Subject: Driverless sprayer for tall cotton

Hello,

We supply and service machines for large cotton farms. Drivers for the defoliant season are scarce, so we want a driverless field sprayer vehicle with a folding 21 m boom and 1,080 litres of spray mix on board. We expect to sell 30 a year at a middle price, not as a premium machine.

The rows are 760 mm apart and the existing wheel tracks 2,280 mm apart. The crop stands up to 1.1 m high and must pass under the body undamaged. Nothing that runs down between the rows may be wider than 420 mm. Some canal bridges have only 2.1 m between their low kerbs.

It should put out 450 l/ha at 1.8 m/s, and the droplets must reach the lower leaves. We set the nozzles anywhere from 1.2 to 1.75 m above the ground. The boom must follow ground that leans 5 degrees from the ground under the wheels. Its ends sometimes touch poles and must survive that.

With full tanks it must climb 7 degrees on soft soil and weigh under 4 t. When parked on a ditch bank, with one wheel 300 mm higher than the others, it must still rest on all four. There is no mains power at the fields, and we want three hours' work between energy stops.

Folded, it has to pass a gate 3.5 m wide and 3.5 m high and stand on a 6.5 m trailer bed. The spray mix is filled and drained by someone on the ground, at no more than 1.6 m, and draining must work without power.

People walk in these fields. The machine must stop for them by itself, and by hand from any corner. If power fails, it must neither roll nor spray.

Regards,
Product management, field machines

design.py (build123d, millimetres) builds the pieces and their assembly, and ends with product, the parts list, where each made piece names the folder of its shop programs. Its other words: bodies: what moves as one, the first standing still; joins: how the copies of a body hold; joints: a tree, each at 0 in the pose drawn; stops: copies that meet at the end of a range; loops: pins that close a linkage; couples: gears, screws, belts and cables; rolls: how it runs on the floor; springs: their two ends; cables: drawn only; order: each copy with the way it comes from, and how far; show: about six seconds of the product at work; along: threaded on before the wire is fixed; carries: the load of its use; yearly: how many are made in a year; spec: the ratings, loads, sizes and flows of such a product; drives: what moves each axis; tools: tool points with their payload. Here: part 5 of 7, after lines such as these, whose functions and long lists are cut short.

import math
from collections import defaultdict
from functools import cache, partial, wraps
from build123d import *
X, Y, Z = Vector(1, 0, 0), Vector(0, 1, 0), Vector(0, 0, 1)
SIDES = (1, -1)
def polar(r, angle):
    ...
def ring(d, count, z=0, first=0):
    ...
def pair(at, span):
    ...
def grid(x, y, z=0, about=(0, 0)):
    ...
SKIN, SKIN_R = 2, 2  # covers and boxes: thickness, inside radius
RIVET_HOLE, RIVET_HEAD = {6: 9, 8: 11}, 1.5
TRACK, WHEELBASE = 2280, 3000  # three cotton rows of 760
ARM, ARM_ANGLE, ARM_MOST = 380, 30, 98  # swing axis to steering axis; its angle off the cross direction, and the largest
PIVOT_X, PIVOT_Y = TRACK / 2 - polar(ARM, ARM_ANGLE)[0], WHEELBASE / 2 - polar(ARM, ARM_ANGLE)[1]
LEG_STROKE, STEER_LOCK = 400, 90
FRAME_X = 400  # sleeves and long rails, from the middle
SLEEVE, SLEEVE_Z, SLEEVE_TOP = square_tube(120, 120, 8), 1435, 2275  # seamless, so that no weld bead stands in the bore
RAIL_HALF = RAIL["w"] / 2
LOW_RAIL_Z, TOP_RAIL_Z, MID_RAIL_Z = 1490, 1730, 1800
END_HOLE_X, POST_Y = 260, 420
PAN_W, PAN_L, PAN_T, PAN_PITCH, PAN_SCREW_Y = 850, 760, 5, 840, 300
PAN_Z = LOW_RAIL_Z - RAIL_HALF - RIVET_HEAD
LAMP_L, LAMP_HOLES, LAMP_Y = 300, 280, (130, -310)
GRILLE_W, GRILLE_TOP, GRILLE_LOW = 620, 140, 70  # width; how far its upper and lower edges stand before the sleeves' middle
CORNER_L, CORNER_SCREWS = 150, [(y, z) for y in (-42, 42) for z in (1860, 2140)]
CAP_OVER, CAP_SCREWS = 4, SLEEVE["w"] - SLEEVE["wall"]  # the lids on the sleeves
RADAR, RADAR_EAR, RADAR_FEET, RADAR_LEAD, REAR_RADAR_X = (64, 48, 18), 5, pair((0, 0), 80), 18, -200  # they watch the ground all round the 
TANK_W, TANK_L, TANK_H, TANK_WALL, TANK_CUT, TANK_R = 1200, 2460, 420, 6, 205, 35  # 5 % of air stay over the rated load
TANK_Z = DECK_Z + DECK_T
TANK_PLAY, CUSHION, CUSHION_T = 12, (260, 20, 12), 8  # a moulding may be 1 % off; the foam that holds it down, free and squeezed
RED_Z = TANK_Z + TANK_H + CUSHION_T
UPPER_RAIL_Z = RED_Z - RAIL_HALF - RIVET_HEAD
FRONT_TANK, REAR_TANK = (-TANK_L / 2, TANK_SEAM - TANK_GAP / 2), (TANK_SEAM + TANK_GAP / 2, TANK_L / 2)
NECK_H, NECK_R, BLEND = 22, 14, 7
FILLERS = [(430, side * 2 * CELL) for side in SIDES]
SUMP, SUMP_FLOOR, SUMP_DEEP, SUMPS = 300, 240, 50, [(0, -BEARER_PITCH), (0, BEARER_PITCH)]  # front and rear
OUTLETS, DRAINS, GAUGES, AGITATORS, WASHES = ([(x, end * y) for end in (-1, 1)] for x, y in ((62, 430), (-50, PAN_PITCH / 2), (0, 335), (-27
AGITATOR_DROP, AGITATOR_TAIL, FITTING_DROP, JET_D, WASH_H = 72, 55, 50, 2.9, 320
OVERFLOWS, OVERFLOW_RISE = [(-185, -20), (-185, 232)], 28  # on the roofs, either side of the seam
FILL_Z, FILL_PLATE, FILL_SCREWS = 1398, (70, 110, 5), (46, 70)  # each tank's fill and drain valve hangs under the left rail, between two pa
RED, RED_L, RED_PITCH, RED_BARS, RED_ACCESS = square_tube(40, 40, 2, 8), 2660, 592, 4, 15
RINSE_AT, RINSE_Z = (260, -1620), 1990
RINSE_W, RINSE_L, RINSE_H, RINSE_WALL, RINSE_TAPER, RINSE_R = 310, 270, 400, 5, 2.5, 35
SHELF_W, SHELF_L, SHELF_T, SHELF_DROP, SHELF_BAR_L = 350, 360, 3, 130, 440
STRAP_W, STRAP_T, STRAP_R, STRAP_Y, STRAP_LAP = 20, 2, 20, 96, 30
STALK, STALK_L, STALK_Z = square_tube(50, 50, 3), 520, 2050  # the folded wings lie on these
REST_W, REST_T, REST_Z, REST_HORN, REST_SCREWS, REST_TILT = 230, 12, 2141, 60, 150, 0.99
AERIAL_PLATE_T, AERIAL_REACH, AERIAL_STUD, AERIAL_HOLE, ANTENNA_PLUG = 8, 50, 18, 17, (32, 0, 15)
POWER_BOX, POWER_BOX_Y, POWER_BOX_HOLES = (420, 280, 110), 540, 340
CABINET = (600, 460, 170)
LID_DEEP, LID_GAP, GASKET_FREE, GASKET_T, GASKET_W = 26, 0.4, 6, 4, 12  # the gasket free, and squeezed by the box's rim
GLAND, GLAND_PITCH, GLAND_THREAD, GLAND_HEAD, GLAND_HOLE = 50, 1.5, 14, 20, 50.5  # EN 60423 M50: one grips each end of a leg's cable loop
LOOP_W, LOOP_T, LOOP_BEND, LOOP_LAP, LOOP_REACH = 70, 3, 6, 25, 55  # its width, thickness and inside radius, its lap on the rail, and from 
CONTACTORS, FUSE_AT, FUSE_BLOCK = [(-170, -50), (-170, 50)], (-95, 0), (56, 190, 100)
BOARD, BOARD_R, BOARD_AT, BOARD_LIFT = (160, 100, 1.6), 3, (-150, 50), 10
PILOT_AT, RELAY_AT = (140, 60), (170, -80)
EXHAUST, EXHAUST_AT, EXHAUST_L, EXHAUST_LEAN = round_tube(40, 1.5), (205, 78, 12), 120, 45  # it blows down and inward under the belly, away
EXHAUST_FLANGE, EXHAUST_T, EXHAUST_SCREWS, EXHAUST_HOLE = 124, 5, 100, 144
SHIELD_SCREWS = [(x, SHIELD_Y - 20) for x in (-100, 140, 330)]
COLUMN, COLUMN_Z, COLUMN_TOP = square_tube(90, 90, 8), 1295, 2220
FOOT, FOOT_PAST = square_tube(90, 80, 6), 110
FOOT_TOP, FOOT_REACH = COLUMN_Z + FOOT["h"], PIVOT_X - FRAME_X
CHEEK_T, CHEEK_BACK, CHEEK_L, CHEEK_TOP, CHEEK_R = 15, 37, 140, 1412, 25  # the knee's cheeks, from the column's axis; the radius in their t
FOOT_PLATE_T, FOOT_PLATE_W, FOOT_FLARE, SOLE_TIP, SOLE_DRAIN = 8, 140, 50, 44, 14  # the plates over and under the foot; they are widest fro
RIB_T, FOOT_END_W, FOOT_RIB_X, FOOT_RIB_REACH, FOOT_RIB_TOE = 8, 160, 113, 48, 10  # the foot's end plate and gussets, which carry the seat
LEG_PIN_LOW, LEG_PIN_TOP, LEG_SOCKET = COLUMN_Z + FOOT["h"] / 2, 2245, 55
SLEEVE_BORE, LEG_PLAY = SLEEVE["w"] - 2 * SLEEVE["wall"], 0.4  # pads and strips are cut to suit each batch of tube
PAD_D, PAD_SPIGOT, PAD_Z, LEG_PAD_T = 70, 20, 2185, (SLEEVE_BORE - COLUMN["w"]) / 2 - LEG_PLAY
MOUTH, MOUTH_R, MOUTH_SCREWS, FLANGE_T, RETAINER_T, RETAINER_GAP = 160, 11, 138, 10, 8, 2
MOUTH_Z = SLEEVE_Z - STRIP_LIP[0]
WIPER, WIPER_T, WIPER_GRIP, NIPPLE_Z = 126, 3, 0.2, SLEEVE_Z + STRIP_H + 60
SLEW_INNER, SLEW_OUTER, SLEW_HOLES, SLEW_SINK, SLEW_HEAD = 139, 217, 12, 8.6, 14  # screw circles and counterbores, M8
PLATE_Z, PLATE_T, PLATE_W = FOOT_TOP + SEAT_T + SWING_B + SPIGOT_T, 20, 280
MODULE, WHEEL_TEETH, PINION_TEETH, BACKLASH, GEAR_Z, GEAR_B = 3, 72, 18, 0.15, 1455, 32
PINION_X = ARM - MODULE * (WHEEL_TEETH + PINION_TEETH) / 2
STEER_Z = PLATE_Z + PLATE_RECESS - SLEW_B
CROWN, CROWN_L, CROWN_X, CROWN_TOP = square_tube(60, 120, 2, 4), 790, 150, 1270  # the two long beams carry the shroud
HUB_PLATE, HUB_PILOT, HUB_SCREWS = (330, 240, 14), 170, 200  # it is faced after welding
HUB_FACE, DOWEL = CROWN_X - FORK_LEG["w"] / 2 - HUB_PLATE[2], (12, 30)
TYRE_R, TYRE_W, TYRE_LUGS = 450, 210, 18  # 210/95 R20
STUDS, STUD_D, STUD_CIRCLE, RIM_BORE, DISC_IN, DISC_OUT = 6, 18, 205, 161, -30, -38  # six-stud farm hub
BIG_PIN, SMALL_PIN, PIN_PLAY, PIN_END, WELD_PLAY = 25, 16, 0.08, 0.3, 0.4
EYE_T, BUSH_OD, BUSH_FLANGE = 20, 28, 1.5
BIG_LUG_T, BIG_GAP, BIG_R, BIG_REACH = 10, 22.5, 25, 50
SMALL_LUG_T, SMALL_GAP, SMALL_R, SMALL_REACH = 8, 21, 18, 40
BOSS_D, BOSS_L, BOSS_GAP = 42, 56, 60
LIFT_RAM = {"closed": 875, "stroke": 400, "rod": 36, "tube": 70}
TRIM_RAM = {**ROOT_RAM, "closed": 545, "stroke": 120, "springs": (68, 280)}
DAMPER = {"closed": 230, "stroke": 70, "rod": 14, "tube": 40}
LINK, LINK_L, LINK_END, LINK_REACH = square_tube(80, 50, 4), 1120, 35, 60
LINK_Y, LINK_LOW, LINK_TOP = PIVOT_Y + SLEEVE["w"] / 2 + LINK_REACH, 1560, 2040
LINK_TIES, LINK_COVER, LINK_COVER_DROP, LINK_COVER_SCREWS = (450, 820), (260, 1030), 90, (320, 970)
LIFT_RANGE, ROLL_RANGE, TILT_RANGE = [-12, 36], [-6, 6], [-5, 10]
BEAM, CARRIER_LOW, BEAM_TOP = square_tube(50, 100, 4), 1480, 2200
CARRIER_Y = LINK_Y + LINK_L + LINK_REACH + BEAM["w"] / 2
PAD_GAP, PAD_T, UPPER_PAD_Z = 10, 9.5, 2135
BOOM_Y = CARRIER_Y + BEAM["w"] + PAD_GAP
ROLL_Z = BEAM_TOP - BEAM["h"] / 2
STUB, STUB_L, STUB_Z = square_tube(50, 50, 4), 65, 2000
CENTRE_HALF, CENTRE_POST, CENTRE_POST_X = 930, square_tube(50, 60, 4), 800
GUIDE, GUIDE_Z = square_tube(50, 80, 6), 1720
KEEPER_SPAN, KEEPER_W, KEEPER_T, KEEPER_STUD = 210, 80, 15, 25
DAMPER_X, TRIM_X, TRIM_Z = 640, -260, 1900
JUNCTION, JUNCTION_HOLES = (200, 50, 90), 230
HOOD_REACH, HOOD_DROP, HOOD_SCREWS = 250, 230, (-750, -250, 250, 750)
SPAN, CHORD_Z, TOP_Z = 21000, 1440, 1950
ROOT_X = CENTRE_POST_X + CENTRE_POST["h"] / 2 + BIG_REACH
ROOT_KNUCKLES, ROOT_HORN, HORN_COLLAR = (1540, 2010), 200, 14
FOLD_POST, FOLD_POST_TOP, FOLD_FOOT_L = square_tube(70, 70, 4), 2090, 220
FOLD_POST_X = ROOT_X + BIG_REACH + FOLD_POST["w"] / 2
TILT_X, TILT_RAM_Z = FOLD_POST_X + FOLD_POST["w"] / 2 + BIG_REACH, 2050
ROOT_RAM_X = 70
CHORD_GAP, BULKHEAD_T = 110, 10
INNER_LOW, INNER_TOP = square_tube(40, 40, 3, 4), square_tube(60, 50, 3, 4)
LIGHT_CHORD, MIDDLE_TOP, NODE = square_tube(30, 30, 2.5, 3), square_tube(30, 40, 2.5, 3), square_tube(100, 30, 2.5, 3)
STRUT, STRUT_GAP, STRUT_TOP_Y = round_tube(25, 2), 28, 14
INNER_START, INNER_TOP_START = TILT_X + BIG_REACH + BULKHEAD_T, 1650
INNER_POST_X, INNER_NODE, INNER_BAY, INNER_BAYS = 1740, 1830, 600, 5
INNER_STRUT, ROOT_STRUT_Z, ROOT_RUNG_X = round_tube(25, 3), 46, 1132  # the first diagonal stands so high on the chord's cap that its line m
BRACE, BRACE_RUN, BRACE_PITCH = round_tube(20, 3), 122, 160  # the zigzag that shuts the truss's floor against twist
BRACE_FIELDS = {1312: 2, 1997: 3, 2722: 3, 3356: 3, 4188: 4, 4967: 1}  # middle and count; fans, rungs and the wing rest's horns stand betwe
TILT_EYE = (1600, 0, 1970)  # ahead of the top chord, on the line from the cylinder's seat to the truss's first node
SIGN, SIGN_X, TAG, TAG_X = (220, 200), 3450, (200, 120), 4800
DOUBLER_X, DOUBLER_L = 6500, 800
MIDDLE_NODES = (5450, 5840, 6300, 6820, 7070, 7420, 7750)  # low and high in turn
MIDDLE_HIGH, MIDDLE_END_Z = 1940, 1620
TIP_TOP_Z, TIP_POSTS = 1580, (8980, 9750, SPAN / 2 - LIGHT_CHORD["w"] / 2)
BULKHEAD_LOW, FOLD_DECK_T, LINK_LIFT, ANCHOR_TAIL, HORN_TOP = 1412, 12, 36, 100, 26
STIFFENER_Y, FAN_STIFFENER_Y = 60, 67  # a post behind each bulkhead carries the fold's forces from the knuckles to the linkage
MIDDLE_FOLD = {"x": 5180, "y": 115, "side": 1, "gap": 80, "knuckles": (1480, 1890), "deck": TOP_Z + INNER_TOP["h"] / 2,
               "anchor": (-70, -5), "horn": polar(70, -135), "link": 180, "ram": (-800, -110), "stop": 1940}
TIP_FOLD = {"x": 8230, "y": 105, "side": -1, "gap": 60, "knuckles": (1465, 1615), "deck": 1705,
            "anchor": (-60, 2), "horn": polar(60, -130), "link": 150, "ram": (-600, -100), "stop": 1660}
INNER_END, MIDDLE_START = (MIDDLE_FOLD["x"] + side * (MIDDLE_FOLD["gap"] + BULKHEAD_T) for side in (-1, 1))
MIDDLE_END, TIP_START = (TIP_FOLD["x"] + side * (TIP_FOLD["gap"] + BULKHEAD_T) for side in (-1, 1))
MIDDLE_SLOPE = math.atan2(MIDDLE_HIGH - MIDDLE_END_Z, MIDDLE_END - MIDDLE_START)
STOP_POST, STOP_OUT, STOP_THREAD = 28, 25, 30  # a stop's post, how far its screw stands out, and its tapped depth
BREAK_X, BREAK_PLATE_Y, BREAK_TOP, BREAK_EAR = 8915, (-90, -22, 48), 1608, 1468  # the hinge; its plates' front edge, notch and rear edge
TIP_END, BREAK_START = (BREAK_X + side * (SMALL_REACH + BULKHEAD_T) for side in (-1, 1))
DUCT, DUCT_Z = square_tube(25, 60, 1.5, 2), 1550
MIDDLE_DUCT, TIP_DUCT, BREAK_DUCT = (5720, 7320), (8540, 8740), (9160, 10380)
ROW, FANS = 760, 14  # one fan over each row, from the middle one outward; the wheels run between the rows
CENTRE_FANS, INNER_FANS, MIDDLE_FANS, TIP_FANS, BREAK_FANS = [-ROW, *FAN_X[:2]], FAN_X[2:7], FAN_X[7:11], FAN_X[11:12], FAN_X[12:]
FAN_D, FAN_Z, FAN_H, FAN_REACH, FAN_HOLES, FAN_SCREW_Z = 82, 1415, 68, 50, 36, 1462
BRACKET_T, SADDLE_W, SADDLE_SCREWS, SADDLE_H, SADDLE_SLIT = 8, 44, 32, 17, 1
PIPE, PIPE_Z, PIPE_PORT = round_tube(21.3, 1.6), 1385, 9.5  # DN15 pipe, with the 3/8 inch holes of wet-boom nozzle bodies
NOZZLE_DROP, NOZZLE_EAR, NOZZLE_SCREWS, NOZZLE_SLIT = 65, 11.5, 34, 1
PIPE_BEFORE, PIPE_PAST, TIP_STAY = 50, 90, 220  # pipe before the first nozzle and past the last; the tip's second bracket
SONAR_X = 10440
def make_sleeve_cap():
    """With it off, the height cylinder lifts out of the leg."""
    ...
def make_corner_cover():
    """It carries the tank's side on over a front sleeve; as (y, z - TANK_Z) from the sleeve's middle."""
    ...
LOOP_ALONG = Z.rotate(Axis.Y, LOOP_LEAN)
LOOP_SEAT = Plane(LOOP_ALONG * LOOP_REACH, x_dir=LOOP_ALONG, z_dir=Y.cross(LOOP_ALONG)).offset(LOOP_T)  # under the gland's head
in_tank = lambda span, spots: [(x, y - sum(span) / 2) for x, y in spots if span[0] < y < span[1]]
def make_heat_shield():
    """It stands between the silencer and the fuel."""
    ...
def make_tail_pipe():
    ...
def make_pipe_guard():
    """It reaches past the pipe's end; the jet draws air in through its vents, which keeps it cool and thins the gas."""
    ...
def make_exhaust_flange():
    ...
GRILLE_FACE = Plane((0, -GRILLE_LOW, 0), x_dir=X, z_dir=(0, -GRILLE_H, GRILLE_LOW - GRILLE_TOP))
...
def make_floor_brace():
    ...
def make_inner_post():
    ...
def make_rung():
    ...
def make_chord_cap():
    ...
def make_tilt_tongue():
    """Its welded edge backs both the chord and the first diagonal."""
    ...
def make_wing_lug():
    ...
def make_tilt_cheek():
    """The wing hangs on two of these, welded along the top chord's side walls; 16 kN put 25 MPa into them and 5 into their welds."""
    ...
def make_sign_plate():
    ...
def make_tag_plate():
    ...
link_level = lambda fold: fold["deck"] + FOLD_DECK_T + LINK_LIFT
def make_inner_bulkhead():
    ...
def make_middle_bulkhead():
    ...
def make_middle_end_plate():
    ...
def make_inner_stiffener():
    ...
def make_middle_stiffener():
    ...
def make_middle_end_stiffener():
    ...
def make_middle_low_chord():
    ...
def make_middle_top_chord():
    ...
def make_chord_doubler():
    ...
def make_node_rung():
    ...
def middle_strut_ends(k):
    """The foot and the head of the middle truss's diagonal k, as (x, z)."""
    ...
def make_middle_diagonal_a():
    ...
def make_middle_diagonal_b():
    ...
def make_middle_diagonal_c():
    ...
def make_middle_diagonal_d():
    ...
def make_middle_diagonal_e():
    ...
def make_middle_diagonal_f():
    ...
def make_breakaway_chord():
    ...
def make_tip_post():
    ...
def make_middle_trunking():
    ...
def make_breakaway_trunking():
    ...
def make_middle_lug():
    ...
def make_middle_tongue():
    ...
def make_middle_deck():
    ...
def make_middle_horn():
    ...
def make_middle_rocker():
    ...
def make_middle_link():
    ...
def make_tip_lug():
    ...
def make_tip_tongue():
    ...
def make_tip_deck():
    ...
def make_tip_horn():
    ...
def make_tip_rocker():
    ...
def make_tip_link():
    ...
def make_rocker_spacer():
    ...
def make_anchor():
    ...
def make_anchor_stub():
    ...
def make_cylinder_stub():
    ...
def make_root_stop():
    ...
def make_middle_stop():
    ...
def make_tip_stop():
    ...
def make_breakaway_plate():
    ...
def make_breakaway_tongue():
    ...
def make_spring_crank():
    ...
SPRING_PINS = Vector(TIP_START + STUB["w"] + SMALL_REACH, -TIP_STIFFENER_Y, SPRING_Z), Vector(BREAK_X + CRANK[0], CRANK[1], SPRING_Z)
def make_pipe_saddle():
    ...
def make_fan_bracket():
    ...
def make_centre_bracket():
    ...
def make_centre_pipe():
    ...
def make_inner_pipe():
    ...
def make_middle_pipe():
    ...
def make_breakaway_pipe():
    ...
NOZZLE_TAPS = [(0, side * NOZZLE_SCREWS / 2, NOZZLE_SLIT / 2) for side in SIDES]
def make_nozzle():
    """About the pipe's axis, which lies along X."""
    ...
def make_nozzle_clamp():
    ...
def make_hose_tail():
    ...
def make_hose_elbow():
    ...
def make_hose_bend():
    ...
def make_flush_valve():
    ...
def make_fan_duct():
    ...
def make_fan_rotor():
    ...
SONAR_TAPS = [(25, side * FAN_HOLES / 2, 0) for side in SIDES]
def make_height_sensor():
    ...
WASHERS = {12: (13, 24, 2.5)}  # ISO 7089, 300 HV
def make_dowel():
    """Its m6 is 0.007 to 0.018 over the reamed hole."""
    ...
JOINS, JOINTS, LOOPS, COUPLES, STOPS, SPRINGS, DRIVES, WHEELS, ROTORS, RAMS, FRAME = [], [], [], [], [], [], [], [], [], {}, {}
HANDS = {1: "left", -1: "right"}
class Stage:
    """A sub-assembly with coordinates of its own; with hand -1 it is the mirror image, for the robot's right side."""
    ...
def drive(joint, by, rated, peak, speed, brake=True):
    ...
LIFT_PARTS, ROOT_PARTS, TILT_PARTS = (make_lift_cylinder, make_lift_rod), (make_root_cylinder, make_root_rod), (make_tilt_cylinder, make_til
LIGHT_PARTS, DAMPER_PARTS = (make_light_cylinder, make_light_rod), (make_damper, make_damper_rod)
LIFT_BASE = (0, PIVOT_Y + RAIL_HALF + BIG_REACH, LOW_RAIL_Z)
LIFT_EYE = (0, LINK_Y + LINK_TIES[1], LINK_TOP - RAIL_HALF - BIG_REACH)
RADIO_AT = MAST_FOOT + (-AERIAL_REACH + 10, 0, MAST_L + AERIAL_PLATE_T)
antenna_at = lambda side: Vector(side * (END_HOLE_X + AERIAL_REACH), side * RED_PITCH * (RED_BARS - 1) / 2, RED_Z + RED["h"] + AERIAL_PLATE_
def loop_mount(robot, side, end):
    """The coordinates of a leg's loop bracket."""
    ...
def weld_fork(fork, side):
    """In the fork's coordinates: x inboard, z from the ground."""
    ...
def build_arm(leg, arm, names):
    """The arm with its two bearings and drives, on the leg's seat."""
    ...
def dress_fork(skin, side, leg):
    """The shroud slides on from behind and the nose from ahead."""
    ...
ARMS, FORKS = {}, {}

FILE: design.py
def fit_leg(robot, side, end):
    name = f"{'front' if end < 0 else 'rear'} {HANDS[side]}"
    names = {"leg": name, **{part: f"{name} {part}" for part in ("column", "arm", "pinion", "fork", "wheel")}}
    leg = Stage(f"{name} leg", names["column"], (side * FRAME_X, end * PIVOT_Y, 0), X * side)
    heading, axle = Vector(side * polar(1, ARM_ANGLE)[0], end * polar(1, ARM_ANGLE)[1], 0), (side * TRACK / 2, end * WHEELBASE / 2, 0)
    arm = ARMS[side, end] = Stage(name, names["arm"], (side * PIVOT_X, end * PIVOT_Y, 0), heading, steps=leg.steps)
    hub = FORKS[side, end] = Stage(name, names["fork"], axle, X * -side, steps=leg.steps)

    column = leg.put(make_column, (0, 0, COLUMN_Z), x=Z, z=Y)
    foot = leg.put(make_foot, (COLUMN["w"] / 2, 0, FOOT_TOP - FOOT["h"] / 2), X, weld=[column])
    ribs = [leg.put(make_foot_end, (FOOT_REACH + FOOT_PAST + RIB_T / 2, 0, FOOT_TOP), X, x=Y, z=X, weld=[foot])]
    sole = leg.put(make_foot_sole, (0, 0, COLUMN_Z - FOOT_PLATE_T / 2), -Z, weld=[column, foot, *ribs])
    strap = leg.put(make_foot_strap, (0, 0, FOOT_TOP + FOOT_PLATE_T / 2), weld=[column, foot])
    for way in SIDES:
        leg.put(make_foot_cheek, (0, way * (COLUMN["w"] + CHEEK_T) / 2, LEG_PIN_LOW), Y * way, z=-Y, weld=[column, foot, sole, strap])
        ribs.append(leg.put(make_foot_gusset, (FOOT_REACH - FOOT_RIB_X, way * FOOT["w"] / 2, FOOT_TOP), Y * way, x=Y * way, z=X * way, weld=[foot, sole]))
    seat = arm.group(f"{name} seat", names["column"])
    ring_ = seat.put(make_swing_seat, (0, 0, FOOT_TOP))
    seat.put(make_swing_socket, (0, 0, FOOT_TOP), travel=60, weld=[ring_])
    leg.take(seat, Z, 100)
    JOINS.extend([ring_, under, "weld"] for under in (foot, strap, *ribs))
    swing, steering = build_arm(leg, arm, names)

    fork = hub.group(f"{name} fork")
    weld_fork(fork, side)
    fork.put(make_steering_neck, (0, 0, NECK_Z), travel=50)
    hub.take(fork, -Z, 200)
    hub.screws(8, 150, ring(SLEW_INNER, SLEW_HOLES, CROWN_TOP, 15), -Z)
    centre = (0, 0, TYRE_R)
    on_axle = lambda spots: [(z, x, TYRE_R + y) for x, y, z in spots]
    motor = hub.unit([(make_hub_motor, centre, None), (make_hub, centre, names["wheel"])], -X, 400, Y, X)
    back = HUB_FACE + HUB_PLATE[2]
    hub.many(make_dowel, on_axle(ring(HUB_SCREWS, 2, back - DOWEL[1])), X, 40, z=X, press=[FRAME[fork.body]])
    hub.nuts("Washer", 12, on_axle(ring(HUB_SCREWS, 8, back, 22.5)), X)
    hub.screws(12, 35, on_axle(ring(HUB_SCREWS, 8, back + WASHERS[12][2], 22.5)), X)
    hub.plugs([(HUB_SOCKET[0], on_axle([HUB_SOCKET[1]])[0], Z)])
    tyre = hub.unit([(make_rim, centre, names["wheel"]), (make_tyre, centre, names["wheel"])], -X, 350, Y, X)[1]
    hub.many(make_wheel_nut, on_axle(ring(STUD_CIRCLE, STUDS, DISC_OUT)), -X, 40, z=-X, body=names["wheel"])
    dress_fork(Stage(name, names["fork"], axle, steps=leg.steps), side, name)

    mouth = leg.group(f"{name} retainer", "chassis")
    retainer = mouth.put(make_strip_retainer, (0, 0, MOUTH_Z - RETAINER_T / 2))
    mouth.put(make_wiper, (0, 0, MOUTH_Z - RETAINER_T - WIPER_T / 2), -Z, 20, glue=[retainer])
    leg.take(mouth, Z, 900)
    lift = leg.unit([(make_leg_cylinder, (0, 0, LEG_PIN_TOP), "chassis"), (make_leg_rod, (0, 0, LEG_PIN_LOW), None)], Z, 950, -Z, Y)
    leg.pin(make_leg_pin, (0, 0, LEG_PIN_LOW), Y * side * end, names["column"], shims=True)
    for way in (X, Y, -X, -Y):
        leg.put(make_leg_pad, way * COLUMN["w"] / 2 + Z * PAD_Z, way, 20, z=way)
        leg.put(make_guide_strip, way * SLEEVE_BORE / 2 + Z * SLEEVE_Z, [Z * 10, way * 40], 0, Z, way, "chassis")
    robot.take(leg, -Z, 950)
    corner = Vector(side * FRAME_X, end * PIVOT_Y, 0)
    robot.screws(8, 20, grid(MOUTH_SCREWS, MOUTH_SCREWS, MOUTH_Z - RETAINER_T, (corner.X, corner.Y)), -Z)
    robot.put(make_grease_nipple, corner + (side * SLEEVE["w"] / 2, 0, NIPPLE_Z), X * side, 20, z=X * side)
    robot.pin(make_leg_pin, corner + Z * LEG_PIN_TOP, Y * end, "chassis", shims=True)
    cap = Stage(f"{name} sleeve cap", "chassis", corner + Z * SLEEVE_TOP, X * side)
    cap.put(make_sleeve_cap, (0, 0, SHELF_T / 2))
    cap.put(make_small_grommet, (0, 0, 0), travel=20)
    robot.take(cap, Z, 40)
    robot.screws(4, 10, [cap.point((x, 0, SHELF_T)) for x, *_ in pair((0, 0), CAP_SCREWS)])
    loop_mount(robot, side, end).cable_gland(LOOP_SEAT.origin, LOOP_ALONG, LOOP_SEAT.z_dir, LOOP_T, path=[LOOP_SEAT.z_dir * -GLAND_THREAD, LOOP_ALONG * 90, X * 200])

    leg.joint(f"{name} height", "chassis", names["column"], (0, 0, LEG_PIN_LOW), -Z, [0, LEG_STROKE], "slide")
    leg.joint(f"{name} track", names["column"], names["arm"], (FOOT_REACH, 0, PLATE_Z), Z * side * end, [-ARM_ANGLE, ARM_MOST - ARM_ANGLE])
    arm.joint(f"{name} steering", names["arm"], names["fork"], (ARM, 0, STEER_Z), Z, [-STEER_LOCK, STEER_LOCK])
    arm.joint(f"{name} pinion", names["arm"], names["pinion"], (PINION_X, 0, GEAR_Z), Z)
    robot.joint(f"{name} wheel", names["fork"], names["wheel"], Vector(axle) + Z * TYRE_R, X)
    WHEELS.append([f"{name} wheel", tyre])
    drive(f"{name} height", lift, 32000, 40000, 10)  # the autopilot evens out the four load cells
    drive(f"{name} track", swing, 2000, 3000, 6)
    drive(f"{name} steering", steering, 600, 1000, 45)  # 160 N m x 4, less the spur gears' loss
    drive(f"{name} wheel", motor, 1000, 1400, 255)  # 16 N m x 70 x 0.9 at 2 m/s; full, a soft slope of 8.5 degrees asks 970 N m


def fit_bay(robot, name, pan, y, units, engine=False):
    """A floor pan with its units goes up into the frame."""
    bay = Stage(name, "chassis", (0, y, PAN_Z))
    bay.put(pan, (0, 0, 0))
    if engine:
        bay.put(make_heat_shield, (0, 0, 0))
        bay.screws(6, 16, [(*at, -PAN_T) for at in SHIELD_SCREWS], -Z)
        bay.nuts("Lock nut", 6, [(*at, SKIN) for at in SHIELD_SCREWS], Z)
    for make, (at, feet) in units:
        bay.put(make, (*at, 0), travel=350)
        bay.screws(8, 20, grid(*feet, -PAN_T, at), -Z)
    for side in SIDES:
        robot.rivet_nuts(8, [(side * FRAME_X, y + end * PAN_SCREW_Y, PAN_Z) for end in SIDES], -Z, FRAME["low", side])
    robot.take(bay, -Z, 400)
    robot.screws(8, 25, grid(2 * FRAME_X, 2 * PAN_SCREW_Y, PAN_Z - PAN_T, (0, y)), -Z)
    if engine:
        exhaust = bay.group("exhaust")
        flange = exhaust.put(make_exhaust_flange, Vector(EXHAUST_AT) - Z * EXHAUST_T / 2, x=Y)
        down, inward = polar(1, EXHAUST_LEAN)
        way = Vector(-inward, 0, -down)
        for make in (make_tail_pipe, make_pipe_guard):
            exhaust.put(make, Vector(EXHAUST_AT) - Z * EXHAUST_T, way, x=way, z=Y, weld=[flange])
        robot.take(exhaust, -Z, 100)
        robot.screws(8, 16, [bay.point(tap - Z * EXHAUST_T) for tap in EXHAUST_TAPS], -Z)


def begin_box(box, make, size, wall, rubber):
    shell = box.put(make, (0, 0, 0))
    for side in SIDES:
        box.put(wall, (0, side * (size[1] - SKIN) / 2, 0), Y * side, 30, z=-Y, weld=[shell])
    for side in SIDES:  # the wall is squeezed into the nuts' undercuts, and they go in before the coat
        box.many(make_clinch_nut, [(side * (size[0] / 2 - SKIN), y, z) for _, y, z in lid_holes(size)], X * -side, 20, z=X * -side, press=[shell])
    box.put(rubber, (0, 0, SKIN), travel=200, glue=[shell])


def fit_box(robot, box, size, feet, rails, lid, gasket):
    """Screws a filled box to an upper and a lower rail, and shuts it; the screws through its floor are bedded in sealant."""
    outside = Stage(box.name, "chassis", box.plane.origin, box.plane.x_dir, box.plane.z_dir, steps=robot.steps)
    for side, rail in zip(SIDES, rails):
        outside.rivet_nuts(6, [spot for spot in feet if spot[1] * side > 0], Z, rail)
    outside.take(box, Z, 200)
    outside.screws(6, 20, [(x, y, SKIN) for x, y, _ in feet])
    top = box.group(f"{box.name} lid")
    shell = top.put(lid, (0, 0, size[2] + GASKET_T + SKIN), z=-Z)
    top.put(gasket, (0, 0, size[2] + GASKET_T), -Z, 50, z=-Z, glue=[shell])
    outside.take(top, Z, 60)
    for side in SIDES:
        outside.screws(4, 10, [(side * (size[0] / 2 + SKIN), y, z) for _, y, z in lid_holes(size)], X * side)


POWER = Stage("power box", "chassis", (-FRAME_X - RAIL_HALF - RIVET_HEAD, POWER_BOX_Y, (LOW_RAIL_Z + TOP_RAIL_Z) / 2), -Y, -X)
CONTROL = Stage("control cabinet", "chassis", (0, PIVOT_Y + RAIL_HALF + RIVET_HEAD, (MID_RAIL_Z + UPPER_RAIL_Z) / 2), -X, Y)
GRILLE = Stage("grille", "chassis", (0, -PIVOT_Y, PAN_Z - SKIN))
FRONT = Stage("grille", "chassis", GRILLE.point(GRILLE_FACE.origin), X, GRILLE_FACE.z_dir, steps=GRILLE.steps)


def fit_radar(frame, at, along, way, tube):
    feet = [Vector(at) + along * x for x, *_ in RADAR_FEET]
    frame.rivet_nuts(6, feet, way, tube)
    frame.put(make_side_radar, at, way, 40, along, way)
    frame.screws(6, 25, [foot + way * RADAR_EAR for foot in feet], way)


def fit_electrics(robot):
    begin_box(POWER, make_power_box, POWER_BOX, make_power_wall, make_power_membrane)
    POWER.many(make_contactor, [(*at, SKIN) for at in CONTACTORS], travel=120, x=Y)
    POWER.put(make_fuse_block, (*FUSE_AT, SKIN), travel=120)
    POWER.screws(5, 10, POWER_SCREWS, -Z)
    fit_box(robot, POWER, POWER_BOX, POWER_FEET, (FRAME["top", -1], FRAME["low", -1]), make_power_lid, make_power_gasket)

    begin_box(CONTROL, make_cabinet, CABINET, make_cabinet_wall, make_cabinet_membrane)
    for make, at, feet in ((make_autopilot, PILOT_AT, PILOT_FEET), (make_safety_relay, RELAY_AT, RELAY_FEET)):
        CONTROL.put(make, (*at, SKIN), travel=200)
        CONTROL.screws(5, 10, grid(*feet, about=at), -Z)
    CONTROL.many(make_standoff, board_posts(SKIN), travel=200)
    CONTROL.screws(3, 6, board_posts(0), -Z)
    CONTROL.put(make_spray_board, (*BOARD_AT, SKIN + BOARD_LIFT), travel=200)
    CONTROL.screws(3, 6, board_posts(SKIN + BOARD_LIFT + BOARD[2]))
    fit_box(robot, CONTROL, CABINET, CABINET_FEET, (FRAME[1, UPPER_RAIL_Z], FRAME[1, MID_RAIL_Z]), make_cabinet_lid, make_cabinet_gasket)

    shell = GRILLE.put(make_grille, (0, 0, 0))
    for side in SIDES:
        GRILLE.put(make_grille_cheek, (side * (GRILLE_W / 2 - 4), 0, 0), X * side, 60, Y, X, weld=[shell])
    FRONT.many(make_lamp, GRILLE_LAMPS, travel=50)
    feet = [spot[:2] for at in GRILLE_LAMPS for spot in pair(at, LAMP_HOLES)]
    FRONT.screws(6, 16, [(*at, 6) for at in feet])
    FRONT.nuts("Lock nut", 6, [(*at, -SKIN) for at in feet], -Z)
    FRONT.put(make_lidar, GRILLE_LIDAR, travel=50)
    FRONT.screws(5, 10, grid(*LIDAR_FEET, -SKIN, GRILLE_LIDAR), -Z)
    for make, at in ((make_stop_button, GRILLE_STOP), (make_sounder, GRILLE_SOUNDER)):
        FRONT.put(make, at, travel=60)
        FRONT.put(make_button_ring, (*at, -SKIN), -Z, 50, z=-Z)
    seats = [(z, head, [Vector(side * END_HOLE_X, -PIVOT_Y, z) + head * (RAIL_HALF + RIVET_HEAD) for side in SIDES]) for z, head in ((LOW_RAIL_Z, -Z), (MID_RAIL_Z, Z))]
    for z, head, spots in seats:
        robot.rivet_nuts(8, spots, head, FRAME[-1, z])
    robot.take(GRILLE, -Y, 600)
    for _, head, spots in seats:
        robot.screws(8, 25, [spot + head * SKIN for spot in spots], head)
    for side in SIDES:
        face = side * (FRAME_X + RAIL_HALF + RIVET_HEAD)
        feet = [Vector(face, y + end * LAMP_HOLES / 2, LOW_RAIL_Z) for y in LAMP_Y for end in SIDES]
        robot.rivet_nuts(6, feet, X * side, FRAME["low", side])
        robot.many(make_lamp, [(face, y, LOW_RAIL_Z) for y in LAMP_Y], X * side, x=Y, z=X * side)
        robot.screws(6, 25, [foot + X * side * 6 for foot in feet], X * side)
        fit_radar(robot, (face, 0, TOP_RAIL_Z), Y, X * side, FRAME["top", side])
    robot.put(make_radio_aerial, RADIO_AT, travel=30)
    robot.nuts("Thin nut", 16, [RADIO_AT - Z * AERIAL_PLATE_T], -Z)


def fit_tanks(robot):
    """They lie with room to swell, and foam holds them down: the bank between the deck's lips and the stops under the red frame, the rinse tank under two straps.

    All fittings are spin welded. Of a lid only the ring is
    """
    for make, span, inward in ((make_front_tank, FRONT_TANK, Y), (make_rear_tank, REAR_TANK, -Y)):
        tank = Stage(make.title.lower(), "chassis", (0, sum(span) / 2, TANK_Z))
        shell = tank.put(make, (0, 0, 0))
        below = ((make_tank_fitting, OUTLETS, -SUMP_DEEP), (make_drain_fitting, DRAINS, -SUMP_DEEP), (make_level_sensor, GAUGES, -SUMP_DEEP), (make_wash_lance, WASHES, 0), (make_agitator, AGITATORS, 0))
        fittings = [tank.put(fitting, (*in_tank(span, spots)[0], z), -Z, WASH_H + 10, inward, weld=[shell]) for fitting, spots, z in below]
        tank.put(make_overflow_elbow, (*in_tank(span, OVERFLOWS)[0], TANK_H), Z, 50, z=-Z, weld=[shell])
        outlet, mouth = (Vector(in_tank(span, spots)[0]) for spots in (OUTLETS, FILLERS))
        tank.put(make_vortex_plate, outlet + Z * (TANK_WALL - SUMP_DEEP), [Z * TANK_H / 2, mouth - outlet, Z * TANK_H], x=inward, press=fittings[:1])
        tank.put(make_tank_lid, (*in_tank(span, FILLERS)[0], TANK_H + NECK_H), Z, 40, weld=[shell])
        robot.take(tank, Z, 700)
        JOINS.append([shell, FRAME["deck"], "rests"])
    for _, y in DRAINS:
        robot.put(make_fill_valve, (FRAME_X + FILL_PLATE[2] / 2, y, FILL_Z), X, 80, Y, X)
        robot.screws(6, 16, [(FRAME_X - FILL_PLATE[2] / 2, y + u, FILL_Z + v) for u, v, _ in grid(*FILL_SCREWS)], -X)
    tank = Stage("rinse tank", "chassis", (*RINSE_AT, RINSE_Z))
    shell = tank.put(make_rinse_tank, (0, 0, 0))
    tank.put(make_rinse_fitting, (0, 0, 0), -Z, 30, weld=[shell])
    tank.put(make_rinse_lid, (0, 0, RINSE_H + NECK_H), Z, 40, weld=[shell])
    robot.take(tank, Z, 700)
    JOINS.append([shell, FRAME["shelf"], "rests"])
    straps = [Vector(RINSE_AT[0], RINSE_AT[1] + end * STRAP_Y, RINSE_Z) for end in SIDES]
    for side in SIDES:
        robot.rivet_nuts(6, [at + (side * STRAP_X, 0, -STRAP_LAP) for at in straps], X * side, FRAME["shelf"])
    for name, at in zip(("rear strap", "front strap"), straps):
        strap = Stage(name, "chassis", at)
        band = strap.put(make_strap, (0, 0, 0))
        strap.put(make_tank_cushion, (0, 0, RINSE_H + CUSHION_T), -Z, 30, z=-Z, glue=[band])
        robot.take(strap, Z, 500)
    for side in SIDES:
        robot.screws(6, 20, [at + (side * (STRAP_X + STRAP_T), 0, -STRAP_LAP) for at in straps], X * side, "Button screw")
    for side in SIDES:
        face = side * (FRAME_X + SLEEVE["w"] / 2)
        robot.put(make_corner_cover, (face + side * SKIN / 2, -PIVOT_Y, TANK_Z), [X * side * 200, Y * 200], x=Y, z=X)
        robot.screws(6, 8, [(face + side * SKIN, y - PIVOT_Y, z) for y, z in CORNER_SCREWS], X * side, "Button screw")
        seat = Vector(side * ROOT_X, -PIVOT_Y - STALK["w"] / 2 - RIVET_HEAD, STALK_Z)
        spots = [seat + X * way * REST_SCREWS / 2 for way in SIDES]
        robot.rivet_nuts(8, spots, -Y, FRAME["stalk", side])
        robot.put(make_wing_rest, seat - Y * REST_T / 2, -Y, 60, z=-Y)
        robot.screws(8, 35, [spot - Y * REST_T for spot in spots], -Y)
    red = Stage("red frame", "chassis", (0, 0, RED_Z + RED["h"] / 2))
    rail = red.put(make_red_rail, (END_HOLE_X, 0, 0), x=Y)
    bars = [red.put(make_red_bar, (RED["w"] / 2 - END_HOLE_X, RED_PITCH * (k - (RED_BARS - 1) / 2), 0), -X, weld=[rail]) for k in range(RED_BARS)]
    other = red.put(make_red_rail, (-END_HOLE_X, 0, 0), -X, x=Y, weld=bars)
    for side, onto in zip(SIDES, (rail, other)):
        red.put(make_aerial_plate, antenna_at(side) - red.plane.origin - Z * AERIAL_PLATE_T / 2, x=X * side, weld=[onto])
    for k, bar in enumerate(bars):
        red.put(make_tank_cushion, (0, RED_PITCH * (k - (RED_BARS - 1) / 2), -RED["h"] / 2), -Z, 30, z=-Z, glue=[bar])
    for side in SIDES:
        red.put(make_satellite_antenna, antenna_at(side) - red.plane.origin, travel=30, x=X * side)
        red.nuts("Thin nut", 16, [antenna_at(side) - red.plane.origin - Z * AERIAL_PLATE_T], -Z)
    for end in SIDES:
        robot.rivet_nuts(8, [(side * END_HOLE_X, end * PIVOT_Y, RED_Z) for side in SIDES], Z, FRAME[end, UPPER_RAIL_Z])
    robot.take(red, Z, 200)
    robot.screws(8, 25, grid(2 * END_HOLE_X, 2 * PIVOT_Y, RED_Z + RED["wall"]), way=[Z * 80])


def fan_side(x):
    """The way from a fan to its bracket."""
    return -X if x == ROW else X


def bracket_at(x, y):
    return Vector(x, y, CHORD_Z) + fan_side(x) * (FAN_REACH + BRACKET_T / 2)


def fit_sprayers(frame, xs, y, pipe, first=make_hose_elbow, last=make_flush_valve, past=PIPE_PAST, stays=(), inlet=-Z, outlet=-Z):
    """Fans against their brackets; then the pipe, with its fittings and nozzles on it, goes into the brackets from below."""
    for x in xs:
        out, name = fan_side(x), f"{HANDS[frame.hand * math.copysign(1, x)]} fan {abs(x) // ROW}" if x else "middle fan"
        fan = frame.unit([(make_fan_duct, (x, y, FAN_Z), None), (make_fan_rotor, (x, y, FAN_Z), name)], -Z, 150, out)
        frame.screws(5, 16, [Vector(x, y + side * FAN_HOLES / 2, FAN_SCREW_Z) + out * (FAN_REACH + BRACKET_T) for side in SIDES], out)
        frame.joint(name, frame.body, name, (x, y, FAN_Z), Z * frame.hand)
        drive(name, fan, 0.08, 0.12, 144000, False)
        ROTORS.append(name)
    line = frame.group(f"{frame.name} spray line")
    tube = line.put(pipe, (xs[0], y, PIPE_Z))
    line.put(first, (xs[0] - PIPE_BEFORE, y, PIPE_Z), -X, 30, inlet, -X, crimp=[tube])
    line.put(last, (xs[-1] + past, y, PIPE_Z), X, 30, outlet, X, crimp=[tube])
    line.many(make_nozzle_clamp, [(x, y, PIPE_Z) for x in xs], Z, 20)
    line.many(make_nozzle, [(x, y, PIPE_Z) for x in xs], -Z, 20, clamp=[tube])
    line.screws(4, 20, [(x, y + tap, PIPE_Z - NOZZLE_EAR) for x in xs for _, tap, _ in NOZZLE_TAPS], -Z, way=[Z * -90])
    frame.take(line, -Z, 100)
    seats = [bracket_at(x, y).X for x in (*xs, *stays)]
    frame.many(make_pipe_saddle, [(x, y, PIPE_Z) for x in seats], -Z, 20, Y, X, clamp=[tube])
    frame.screws(4, 25, [(x, y + side * SADDLE_SCREWS / 2, PIPE_Z - SADDLE_H) for x in seats for side in SIDES], -Z)


def link_frame(name, z, upper):
    frame = Stage(name, name, (0, LINK_Y, z))
    beams = [frame.put(make_link_beam, (FRAME_X, 0, 0), x=Y, z=X)]
    ties = [frame.put(make_link_tie, (LINK["h"] / 2 - FRAME_X, y, 0), -X, weld=beams) for y in LINK_TIES]
    beams.append(frame.put(make_link_beam, (-FRAME_X, 0, 0), -X, x=Y, z=X, weld=ties))
    for side, beam in zip(SIDES, beams):
        for y in (0, LINK_L):
            frame.boss((side * FRAME_X, y, 0), X * side, beam)
    if upper:
        frame.lugs(make_hinge_lug, Vector(LIFT_EYE) - frame.plane.origin, -Z, X, ties[1], BIG_GAP, BIG_LUG_T)
    frame.press_bushes()
    if upper:
        seat = LINK["w"] / 2 + RIVET_HEAD
        for side, beam in zip(SIDES, beams):
            frame.rivet_nuts(6, [(side * FRAME_X, y, seat) for y in LINK_COVER_SCREWS], Z, beam)
        frame.put(make_link_cover, (0, 0, seat))
        frame.screws(6, 20, [(side * FRAME_X, y, seat + SKIN) for side in SIDES for y in LINK_COVER_SCREWS], kind="Button screw")
    return frame


STUB_EYE = STUB["w"] / 2 + SMALL_REACH
GUIDE_EYE_Z = GUIDE_Z + GUIDE["h"] / 2 + SMALL_REACH
ROLL_RAMS = [("roll trim", 1, TRIM_Z, -1, TRIM_X), ("left damper", 1, STUB_Z, 1, DAMPER_X), ("right damper", -1, STUB_Z, -1, -DAMPER_X)]  # its stub's side, height and face; its lower eye
JUNCTION_Z, HOOD_Z = SILL_TOP + RIVET_HEAD, BEAM_TOP + RIVET_HEAD
REAR_RADAR = Vector(REAR_RADAR_X, STUB["w"] / 2 + RIVET_HEAD, CHORD_Z)
CENTRE_PIPE_Y, TIP_PIPE_Y = (STUB["w"] + CHORD_GAP) / 2, (LIGHT_CHORD["w"] + CHORD_GAP) / 2


def weld_carrier():
    frame = Stage("carrier", "carrier", (0, CARRIER_Y, 0))
    back, boom = BEAM["w"] / 2, BOOM_Y - CARRIER_Y
    posts = {1: frame.put(make_carrier_post, (FRAME_X, 0, CARRIER_LOW), x=Z, z=X)}
    head = frame.put(make_carrier_head, (0, 0, ROLL_Z), -X, weld=[posts[1]])
    tie = frame.put(make_carrier_tie, (-CARRIER_BEAM_L / 2, 0, CARRIER_LOW + BEAM["h"] / 2), -X, weld=[posts[1]])
    posts[-1] = frame.put(make_carrier_post, (-FRAME_X, 0, CARRIER_LOW), -X, x=Z, z=X, weld=[head, tie])
    frame.boss((0, 0, ROLL_Z), Y, head)
    for side, post in posts.items():
        for z in (LINK_LOW, LINK_TOP):
            frame.lugs(make_link_lug, (side * FRAME_X, -back - LINK_REACH, z), -Y, X, post, BOSS_GAP, BIG_LUG_T)
        for way in SIDES:
            frame.put(make_keeper_stud, (side * FRAME_X, back, GUIDE_Z + way * KEEPER_SPAN / 2), Y, z=Y, weld=[post])
    for _, side, z, face, _ in ROLL_RAMS:
        stub = frame.put(make_carrier_stub, (side * FRAME_X, back, z), Y, x=Y, weld=[posts[side]])
        frame.lugs(make_cylinder_lug, (side * FRAME_X + face * STUB_EYE, boom, z), X * face, Y, stub)
    frame.press_bushes()
    return frame

def weld_centre():
    frame = Stage("centre frame", "centre frame", (0, BOOM_Y, 0))
    sill = frame.put(make_centre_sill, (0, 0, CHORD_Z))
    posts = {side: frame.put(make_centre_post, (side * CENTRE_POST_X, 0, SILL_TOP), x=Z, z=X, weld=[sill]) for side in SIDES}
    guide = frame.put(make_centre_guide, (0, 0, GUIDE_Z), Y, weld=posts.values())
    head = frame.put(make_centre_head, (0, 0, ROLL_Z), weld=posts.values())
    frame.boss((0, 0, ROLL_Z), Y, head)
    for side in SIDES:
        for z in ROOT_KNUCKLES:
            frame.lugs(make_hinge_lug, (side * ROOT_X, 0, z), X * side, Z, posts[side], BIG_GAP, BIG_LUG_T)
        frame.lugs(make_fold_lug, (side * ROOT_RAM_X, HORN_Y, GUIDE_Z), Y, Z, guide)
        frame.put(make_root_stop, (side * (ROOT_X - HORN_Y), GUIDE["w"] / 2, GUIDE_Z), Y, z=Y, weld=[guide])
    frame.many(make_centre_bracket, [bracket_at(x, CENTRE_PIPE_Y) for x in CENTRE_FANS], Y, 250, Y, X, weld=[sill])
    for *_, x in ROLL_RAMS:
        frame.lugs(make_cylinder_lug, (x, 0, GUIDE_EYE_Z), Z, Y, guide)
    frame.press_bushes()
    fit_sprayers(frame, CENTRE_FANS, CENTRE_PIPE_Y, make_centre_pipe, past=PIPE_BEFORE, inlet=-Y)
    frame.rivet_nuts(6, [(x, 0, HOOD_Z) for x in HOOD_SCREWS], Z, head)
    frame.rivet_nuts(6, [(x, 0, JUNCTION_Z) for x, *_ in pair((0, 0), JUNCTION_HOLES)], Z, sill)
    frame.put(make_junction_box, (0, 0, JUNCTION_Z), -Y)
    frame.screws(6, 25, [(x, 0, JUNCTION_Z + 4) for x, *_ in pair((0, 0), JUNCTION_HOLES)])
    fit_radar(frame, REAR_RADAR, X, Y, sill)
    for way, z in ((Y, GUIDE_Z), (-Y, GUIDE_Z), (-Y, UPPER_PAD_Z)):  # the folded wings pull the head against the carrier, and the guide against the keepers
        frame.many(make_boom_pad, [way * GUIDE["w"] / 2 + (side * FRAME_X, 0, z) for side in SIDES], way, 20, z=way)
    return frame


def fit_lift(robot):
    for name, z in (("upper links", LINK_TOP), ("lower links", LINK_LOW)):
        robot.take(link_frame(name, z, z == LINK_TOP), Y, 150)
        for side in SIDES:
            robot.pin(make_link_pin, (side * FRAME_X, LINK_Y, z), X * side, "chassis")
        if z == LINK_TOP:
            robot.joint("boom lift", "chassis", name, (0, LINK_Y, z), X, LIFT_RANGE)
            cylinder = robot.ram("lift cylinder", LIFT_RAM, LIFT_PARTS, LIFT_BASE, LIFT_EYE, X, "chassis", name, Y - Z * 2)
            robot.pin(make_hinge_pin, LIFT_BASE, X, "chassis")
            robot.pin(make_hinge_pin, LIFT_EYE, X, name)
            drive("boom lift", cylinder, 6000, 7500, 1.7)  # 20 kN on its shortest lever, 0.3 m
    robot.take(weld_carrier(), Y, 150)
    for side in SIDES:
        for z in (LINK_LOW, LINK_TOP):
            robot.pin(make_link_pin, (side * FRAME_X, LINK_Y + LINK_L, z), X * side, "carrier")
    robot.joint("carrier level", "upper links", "carrier", (0, LINK_Y + LINK_L, LINK_TOP), X)
    robot.joint("lower link swivel", "chassis", "lower links", (0, LINK_Y, LINK_LOW), X)
    robot.loop(["carrier", "lower links"], (0, LINK_Y + LINK_L, LINK_LOW), X)

    boom = Stage("boom", "carrier", (0, BOOM_Y, 0), steps=robot.steps)
    boom.take(weld_centre(), Y, 200)
    boom.pin(make_roll_pin, (0, (CARRIER_Y - BOOM_Y + PIN_END) / 2, ROLL_Z), Y, "carrier")
    face = BEAM["w"] / 2 + PAD_GAP
    boom.many(make_keeper, [(side * FRAME_X, face + KEEPER_T / 2, GUIDE_Z) for side in SIDES], Y, x=Z, z=Y)
    boom.screws(10, 30, [(side * FRAME_X, face + KEEPER_T, GUIDE_Z + way * KEEPER_SPAN / 2) for side in SIDES for way in SIDES], Y)
    boom.joint("boom roll", "carrier", "centre frame", (0, 0, ROLL_Z), Y, ROLL_RANGE)
    for name, side, z, way, x in ROLL_RAMS:
        base, end, trim = (side * FRAME_X + way * STUB_EYE, 0, z), (x, 0, GUIDE_EYE_Z), x == TRIM_X
        parts = boom.ram(name, *((TRIM_RAM, (make_trim_cylinder, make_trim_rod)) if trim else (DAMPER, DAMPER_PARTS)), base, end, Y, "carrier", "centre frame", [X * way * 45 + Z * 45, Y * 300])
        boom.pin(make_cylinder_pin, base, Y, "carrier")
        boom.pin(make_cylinder_pin, end, Y, "centre frame")
        if trim:  # on its soft springs the boom hangs as a pendulum of 0.18 Hz, against the two dampers
            drive("boom roll", parts, 5700, 7100, 1.5)  # 20 kN x 0.286 m; one wing open and the other folded ask 4,900 N m with the pads' friction


def fold_point(fold, spot, z):
    return Vector(fold["x"] + spot[0], fold["side"] * (fold["y"] + spot[1]), z)


def weld_stiffener(frame, make, fold, half, z, onto, y=STIFFENER_Y):
    """Behind the bulkhead of a fold's inboard (-1) or outboard (1) half."""
    return frame.put(make, (fold["x"] + half * (fold["gap"] + BULKHEAD_T + STUB["w"] / 2), fold["side"] * y, z), Y * fold["side"], 100, Z, Y, weld=onto)


def weld_fold_fixed(frame, fold, makes, bulkhead, onto):
    """The inboard half of a fold: lugs, the open stop, and a deck with the rocker's anchor and the cylinder's seat."""
    up, floor, level = Z * fold["side"], fold["deck"] + FOLD_DECK_T, link_level(fold)
    for z in fold["knuckles"]:
        frame.lugs(makes["lug"], fold_point(fold, (0, 0), z), X, up, bulkhead, BIG_GAP, BIG_LUG_T)
    deck = frame.put(makes["deck"], fold_point(fold, (0, 0), floor - FOLD_DECK_T / 2), z=up, weld=[bulkhead, *onto])
    stub = frame.put(make_anchor_stub, fold_point(fold, fold["anchor"], floor) - X * ANCHOR_TAIL, x=Z, z=Y, weld=[deck])
    anchor, base = (fold_point(fold, fold[spot], level) for spot in ("anchor", "ram"))
    frame.line([frame.put(make_anchor, anchor, weld=[stub])] * 2, anchor, Z, EYE_T)
    stub = frame.put(make_cylinder_stub, fold_point(fold, fold["ram"], floor) - X * STUB_EYE, x=Z, z=Y, weld=[deck])
    frame.line(frame.lugs(make_wing_lug, base, X, Z, stub), base, Z)
    frame.put(makes["stop"], (fold["x"] - fold["gap"], 0, fold["stop"]), X, z=X, weld=[bulkhead])


def weld_fold_moving(frame, fold, makes, bulkhead):
    """The outboard half: tongues and horn."""
    up, level = Z * fold["side"], link_level(fold)
    frame.line(frame.lugs(makes["horn"], fold_point(fold, (0, 0), level), -X, up, bulkhead, x=X), fold_point(fold, fold["horn"], level), up)
    for z in fold["knuckles"]:
        frame.tongue(makes["tongue"], fold_point(fold, (0, 0), z), -X, -Z, bulkhead, z=-up)
    FRAME[frame.body] = bulkhead


def fit_fold(wing, name, fold, makes, fixed, section, ram, parts):
    """Pins a section on, and links it to its cylinder."""
    moving, level, up = section.body, link_level(fold), Z * fold["side"]
    stop, face = wing.group(f"{name} stop screw", fixed), Vector(fold["x"] + fold["gap"], 0, fold["stop"])  # it is set so that the open section lies in line
    screw, = stop.screws(10, 35, [face - X * 10], X)
    stop.nuts("Thin nut", 10, [face - X * (STOP_OUT - 5)], -X, 30)
    wing.take(stop, X, 30)
    STOPS.append({"joint": name, "at": 0, "between": [FRAME[moving], screw]})
    wing.take(section, X, 250)
    for z in fold["knuckles"]:
        wing.pin(make_hinge_pin, fold_point(fold, (0, 0), z), Z, fixed)
    wing.joint(name, fixed, moving, fold_point(fold, (0, 0), CHORD_Z), up, [0, 180], **makes.get("after", {}))
    anchor, horn, base = (fold_point(fold, fold[spot], level) for spot in ("anchor", "horn", "ram"))
    span = horn - anchor
    knee = anchor + span / 2 + span.cross(up).normalized() * math.sqrt(fold["link"] ** 2 - span.length ** 2 / 4)
    rocker, coupler, away = f"{name} rocker", f"{name} coupler", Y * -fold["side"]
    lever = wing.group(rocker, rocker)
    spacer = lever.put(make_rocker_spacer, (anchor + knee) / 2, x=Z, z=Y)
    plates = [lever.put(makes["rocker"], anchor + Z * side * (SMALL_GAP + SMALL_LUG_T) / 2, Z * side, 40, (knee - anchor).normalized(), weld=[spacer]) for side in SIDES]
    for eye in (anchor, knee):
        lever.line(plates, eye, Z)
    lever.press_bushes()
    wing.take(lever, away - X * 0.6, 400)
    wing.pin(make_cylinder_pin, anchor, Z, rocker)
    cylinder = wing.ram(f"{name} cylinder", ram, parts, base, knee, -up, fixed, rocker, away, 300)
    wing.pin(make_cylinder_pin, base, Z, fixed)
    for side, word in zip(SIDES, ("upper", "lower")):
        link, lift = wing.group(f"{coupler} {word} link", coupler), Z * side * (SMALL_GAP + 3 * SMALL_LUG_T + 1) / 2
        plate = link.put(makes["link"], horn + lift, x=(knee - horn).normalized())
        for eye in (horn, knee):
            link.line([plate], eye + lift, Z, SMALL_LUG_T)
        link.press_bushes()
        wing.take(link, away - X * 0.3, 350)
    wing.pin(make_coupler_pin, horn, Z, coupler)
    wing.pin(make_coupler_pin, knee, Z, rocker)
    wing.joint(f"{name} rocker", fixed, rocker, anchor, up)
    wing.joint(f"{name} knee", rocker, coupler, knee, up)
    wing.loop([moving, coupler], horn, up)
    return cylinder


MIDDLE_PLATES = {"lug": make_middle_lug, "tongue": make_middle_tongue, "deck": make_middle_deck, "horn": make_middle_horn, "rocker": make_middle_rocker, "link": make_middle_link, "stop": make_middle_stop}
TIP_PLATES = {"lug": make_tip_lug, "tongue": make_tip_tongue, "deck": make_tip_deck, "horn": make_tip_horn, "rocker": make_tip_rocker, "link": make_tip_link, "stop": make_tip_stop}
TILT_BASE = (FOLD_POST_X + FOLD_POST["w"] / 2 + SMALL_REACH, 0, TILT_RAM_Z)
DUCT_Y, MIDDLE_DUCT_Z = (LIGHT_CHORD["w"] + DUCT["w"]) / 2, LIGHT_FLOOR + DUCT["h"] / 2


def weld_strut(frame, make, foot, head, way, onto):
    along = (Vector(head) - Vector(foot)).normalized()
    frame.put(make, foot, way, 150, along, Z.cross(along).normalized(), weld=onto)


def weld_ladder(frame, chord, start, y, rungs, fans, zigzag=()):
    """Two lower chords, with rungs (make, x), fan brackets and a zigzag of braces between them."""
    front = frame.put(chord, (start, -y, CHORD_Z))
    ties = [frame.put(make, (x, -CHORD_GAP / 2, CHORD_Z), Y, x=Y, weld=[front]) for make, x in rungs]
    others = [frame.put(make_fan_bracket, bracket_at(x, 0), Y, x=Y, z=X, weld=[front]) for x in fans]
    for k, x in enumerate(zigzag):
        way = (-1) ** k
        others.append(frame.put(make_floor_brace, (x - way * BRACE_RUN / 2, -CHORD_GAP / 2, CHORD_Z), Y, 100, Vector(way * BRACE_RUN, CHORD_GAP, 0).normalized(), Z * -way, weld=[front]))
    return {-1: front, 1: frame.put(chord, (start, y, CHORD_Z), Y, weld=ties + others)}, ties


def build_inner(frame):
    """All three trusses are TIG welded in a full-length jig.

    Half folded, the outer sections twist this one with 900 N m: 3 degrees, 55 MPa in the chords and 65 at most in the other welds.
    """
    nodes = [INNER_NODE + k * INNER_BAY for k in range(INNER_BAYS + 1)]
    zigzag = [middle + BRACE_PITCH * (k - (count - 1) / 2) for middle, count in BRACE_FIELDS.items() for k in range(count)]
    chords, _ = weld_ladder(frame, make_inner_low_chord, INNER_START, INNER_Y, [(make_rung, x) for x in [ROOT_RUNG_X, INNER_POST_X, *nodes[1::2]]], INNER_FANS, zigzag)
    plate = frame.put(make_inner_bulkhead, (INNER_END + BULKHEAD_T / 2, 0, CHORD_Z), X, x=Y, z=X, weld=chords.values())
    top = frame.put(make_inner_top_chord, (INNER_TOP_START, 0, TOP_Z), weld=[plate])
    spans = [(a + STRUT_GAP, b - STRUT_GAP)[::1 if k % 2 else -1] for k, (a, b) in enumerate(zip(nodes, nodes[1:]))]
    for side, chord in chords.items():
        for make, (foot, head) in [(make_inner_post, (INNER_POST_X,) * 2), *[(make_inner_diagonal, span) for span in spans]]:
            weld_strut(frame, make, (foot, side * INNER_Y, INNER_FLOOR), (head, side * STRUT_TOP_Y, INNER_ROOF), Y * side, [chord, top])
        cap = frame.put(make_chord_cap, (INNER_START - BULKHEAD_T / 2, side * INNER_Y, CHORD_Z), -X, x=Y, z=X, weld=[chord])
        make = make_root_diagonal_a if side == frame.hand else make_root_diagonal_b
        weld_strut(frame, make, *[(x, side * y, z) for x, y, z in ROOT_STRUT_ENDS], Y * side, [cap, top])
        frame.tongue(make_tilt_tongue, (TILT_X, side * INNER_Y, CHORD_Z), -X, Y * side, cap, z=Y)
    cheeks = [frame.put(make_tilt_cheek, Vector(TILT_EYE) + Y * side * (INNER_TOP["w"] + SMALL_LUG_T) / 2, Y * side, 100, z=-Y, weld=[top]) for side in SIDES]
    frame.line(cheeks, TILT_EYE, Y, INNER_TOP["w"] + 2 * SMALL_LUG_T)
    for make, x, size in ((make_sign_plate, SIGN_X, SIGN), (make_tag_plate, TAG_X, TAG)):
        frame.put(make, (x, -(INNER_TOP["w"] + SHELF_T) / 2, TOP_Z - size[1] / 2 + 10), -Y, z=Y, weld=[top])
    post = weld_stiffener(frame, make_inner_stiffener, MIDDLE_FOLD, -1, INNER_FLOOR, [plate, chords[1]])
    weld_fold_fixed(frame, MIDDLE_FOLD, MIDDLE_PLATES, plate, [top, post])
    frame.press_bushes()
    fit_sprayers(frame, INNER_FANS, 0, make_inner_pipe, make_hose_tail)
    return frame


def build_middle(frame):
    chords, rungs = weld_ladder(frame, make_middle_low_chord, MIDDLE_START, MIDDLE_Y, [(make_node_rung, x) for x in MIDDLE_NODES[::2]], MIDDLE_FANS)
    root = frame.put(make_middle_bulkhead, (MIDDLE_START - BULKHEAD_T / 2, 0, CHORD_Z), -X, x=Y, z=X, weld=chords.values())
    end = frame.put(make_middle_end_plate, (MIDDLE_END + BULKHEAD_T / 2, 0, CHORD_Z), X, x=Y, z=X, weld=chords.values())
    start, along = Vector(MIDDLE_START, 0, MIDDLE_HIGH), Vector(math.cos(MIDDLE_SLOPE), 0, -math.sin(MIDDLE_SLOPE))
    top = frame.put(make_middle_top_chord, start, x=along, z=-Y, weld=[root, end])
    frame.put(make_chord_doubler, start + along * (DOUBLER_X - MIDDLE_START) + along.cross(Y) * (MIDDLE_TOP["w"] + LIGHT_CHORD["w"]) / 2, x=along, z=-Y, weld=[top])
    for k, make in enumerate((make_middle_diagonal_a, make_middle_diagonal_b, make_middle_diagonal_c, make_middle_diagonal_d, make_middle_diagonal_e, make_middle_diagonal_f)):
        weld_strut(frame, make, *[(x, 0, z) for x, z in middle_strut_ends(k)], Y, [rungs[(k + 1) // 2], top])
    weld_stiffener(frame, make_middle_stiffener, MIDDLE_FOLD, 1, LIGHT_FLOOR, [root, chords[1]], FAN_STIFFENER_Y)
    weld_fold_moving(frame, MIDDLE_FOLD, MIDDLE_PLATES, root)
    post = weld_stiffener(frame, make_middle_end_stiffener, TIP_FOLD, -1, LIGHT_FLOOR, [end, chords[-1]])
    weld_fold_fixed(frame, TIP_FOLD, TIP_PLATES, end, [top, post])
    frame.press_bushes()
    frame.put(make_middle_trunking, (MIDDLE_DUCT[0], MIDDLE_Y, MIDDLE_DUCT_Z), Y, 100, glue=[chords[1]])
    fit_sprayers(frame, MIDDLE_FANS, 0, make_middle_pipe, last=make_hose_tail)
    return frame


BREAK_KNUCKLES = [Vector(BREAK_X, 0, z) for z in (CHORD_Z, TIP_TOP_Z)]


def build_breakaway(frame):
    root = frame.put(make_breakaway_plate, (BREAK_START - BULKHEAD_T / 2, 0, CHORD_Z), x=Y, z=X)
    chords = [frame.put(make_breakaway_chord, (BREAK_START, 0, z), X, weld=[root]) for z in (CHORD_Z, TIP_TOP_Z)]
    posts = [frame.put(make_tip_post, (x, 0, LIGHT_FLOOR), Y, x=Z, z=Y, weld=chords) for x in TIP_POSTS]
    for x in [*BREAK_FANS, SONAR_X - FAN_REACH + SONAR_TAPS[0][0]]:
        frame.put(make_fan_bracket, bracket_at(x, TIP_PIPE_Y), Y, x=Y, z=X, weld=chords[:1])
    for eye in BREAK_KNUCKLES:
        frame.line([frame.put(make_breakaway_tongue, eye, -X, 100, -X, weld=[root])] * 2, eye, Z, EYE_T)
    frame.line(frame.lugs(make_spring_crank, SPRING_PINS[1], -X, Z, root), SPRING_PINS[1], Z)
    frame.press_bushes()
    frame.put(make_breakaway_trunking, (BREAK_DUCT[0], DUCT_Y, DUCT_Z), Y, 150, glue=[chords[1], posts[1]])
    fit_sprayers(frame, BREAK_FANS, TIP_PIPE_Y, make_breakaway_pipe, make_hose_bend, inlet=-Y)
    frame.put(make_height_sensor, (SONAR_X, TIP_PIPE_Y, FAN_SCREW_Z), Y, 150)
    frame.screws(5, 16, [(SONAR_X + x + BRACKET_T, TIP_PIPE_Y + y, FAN_SCREW_Z) for x, y, _ in SONAR_TAPS], X)
    return root
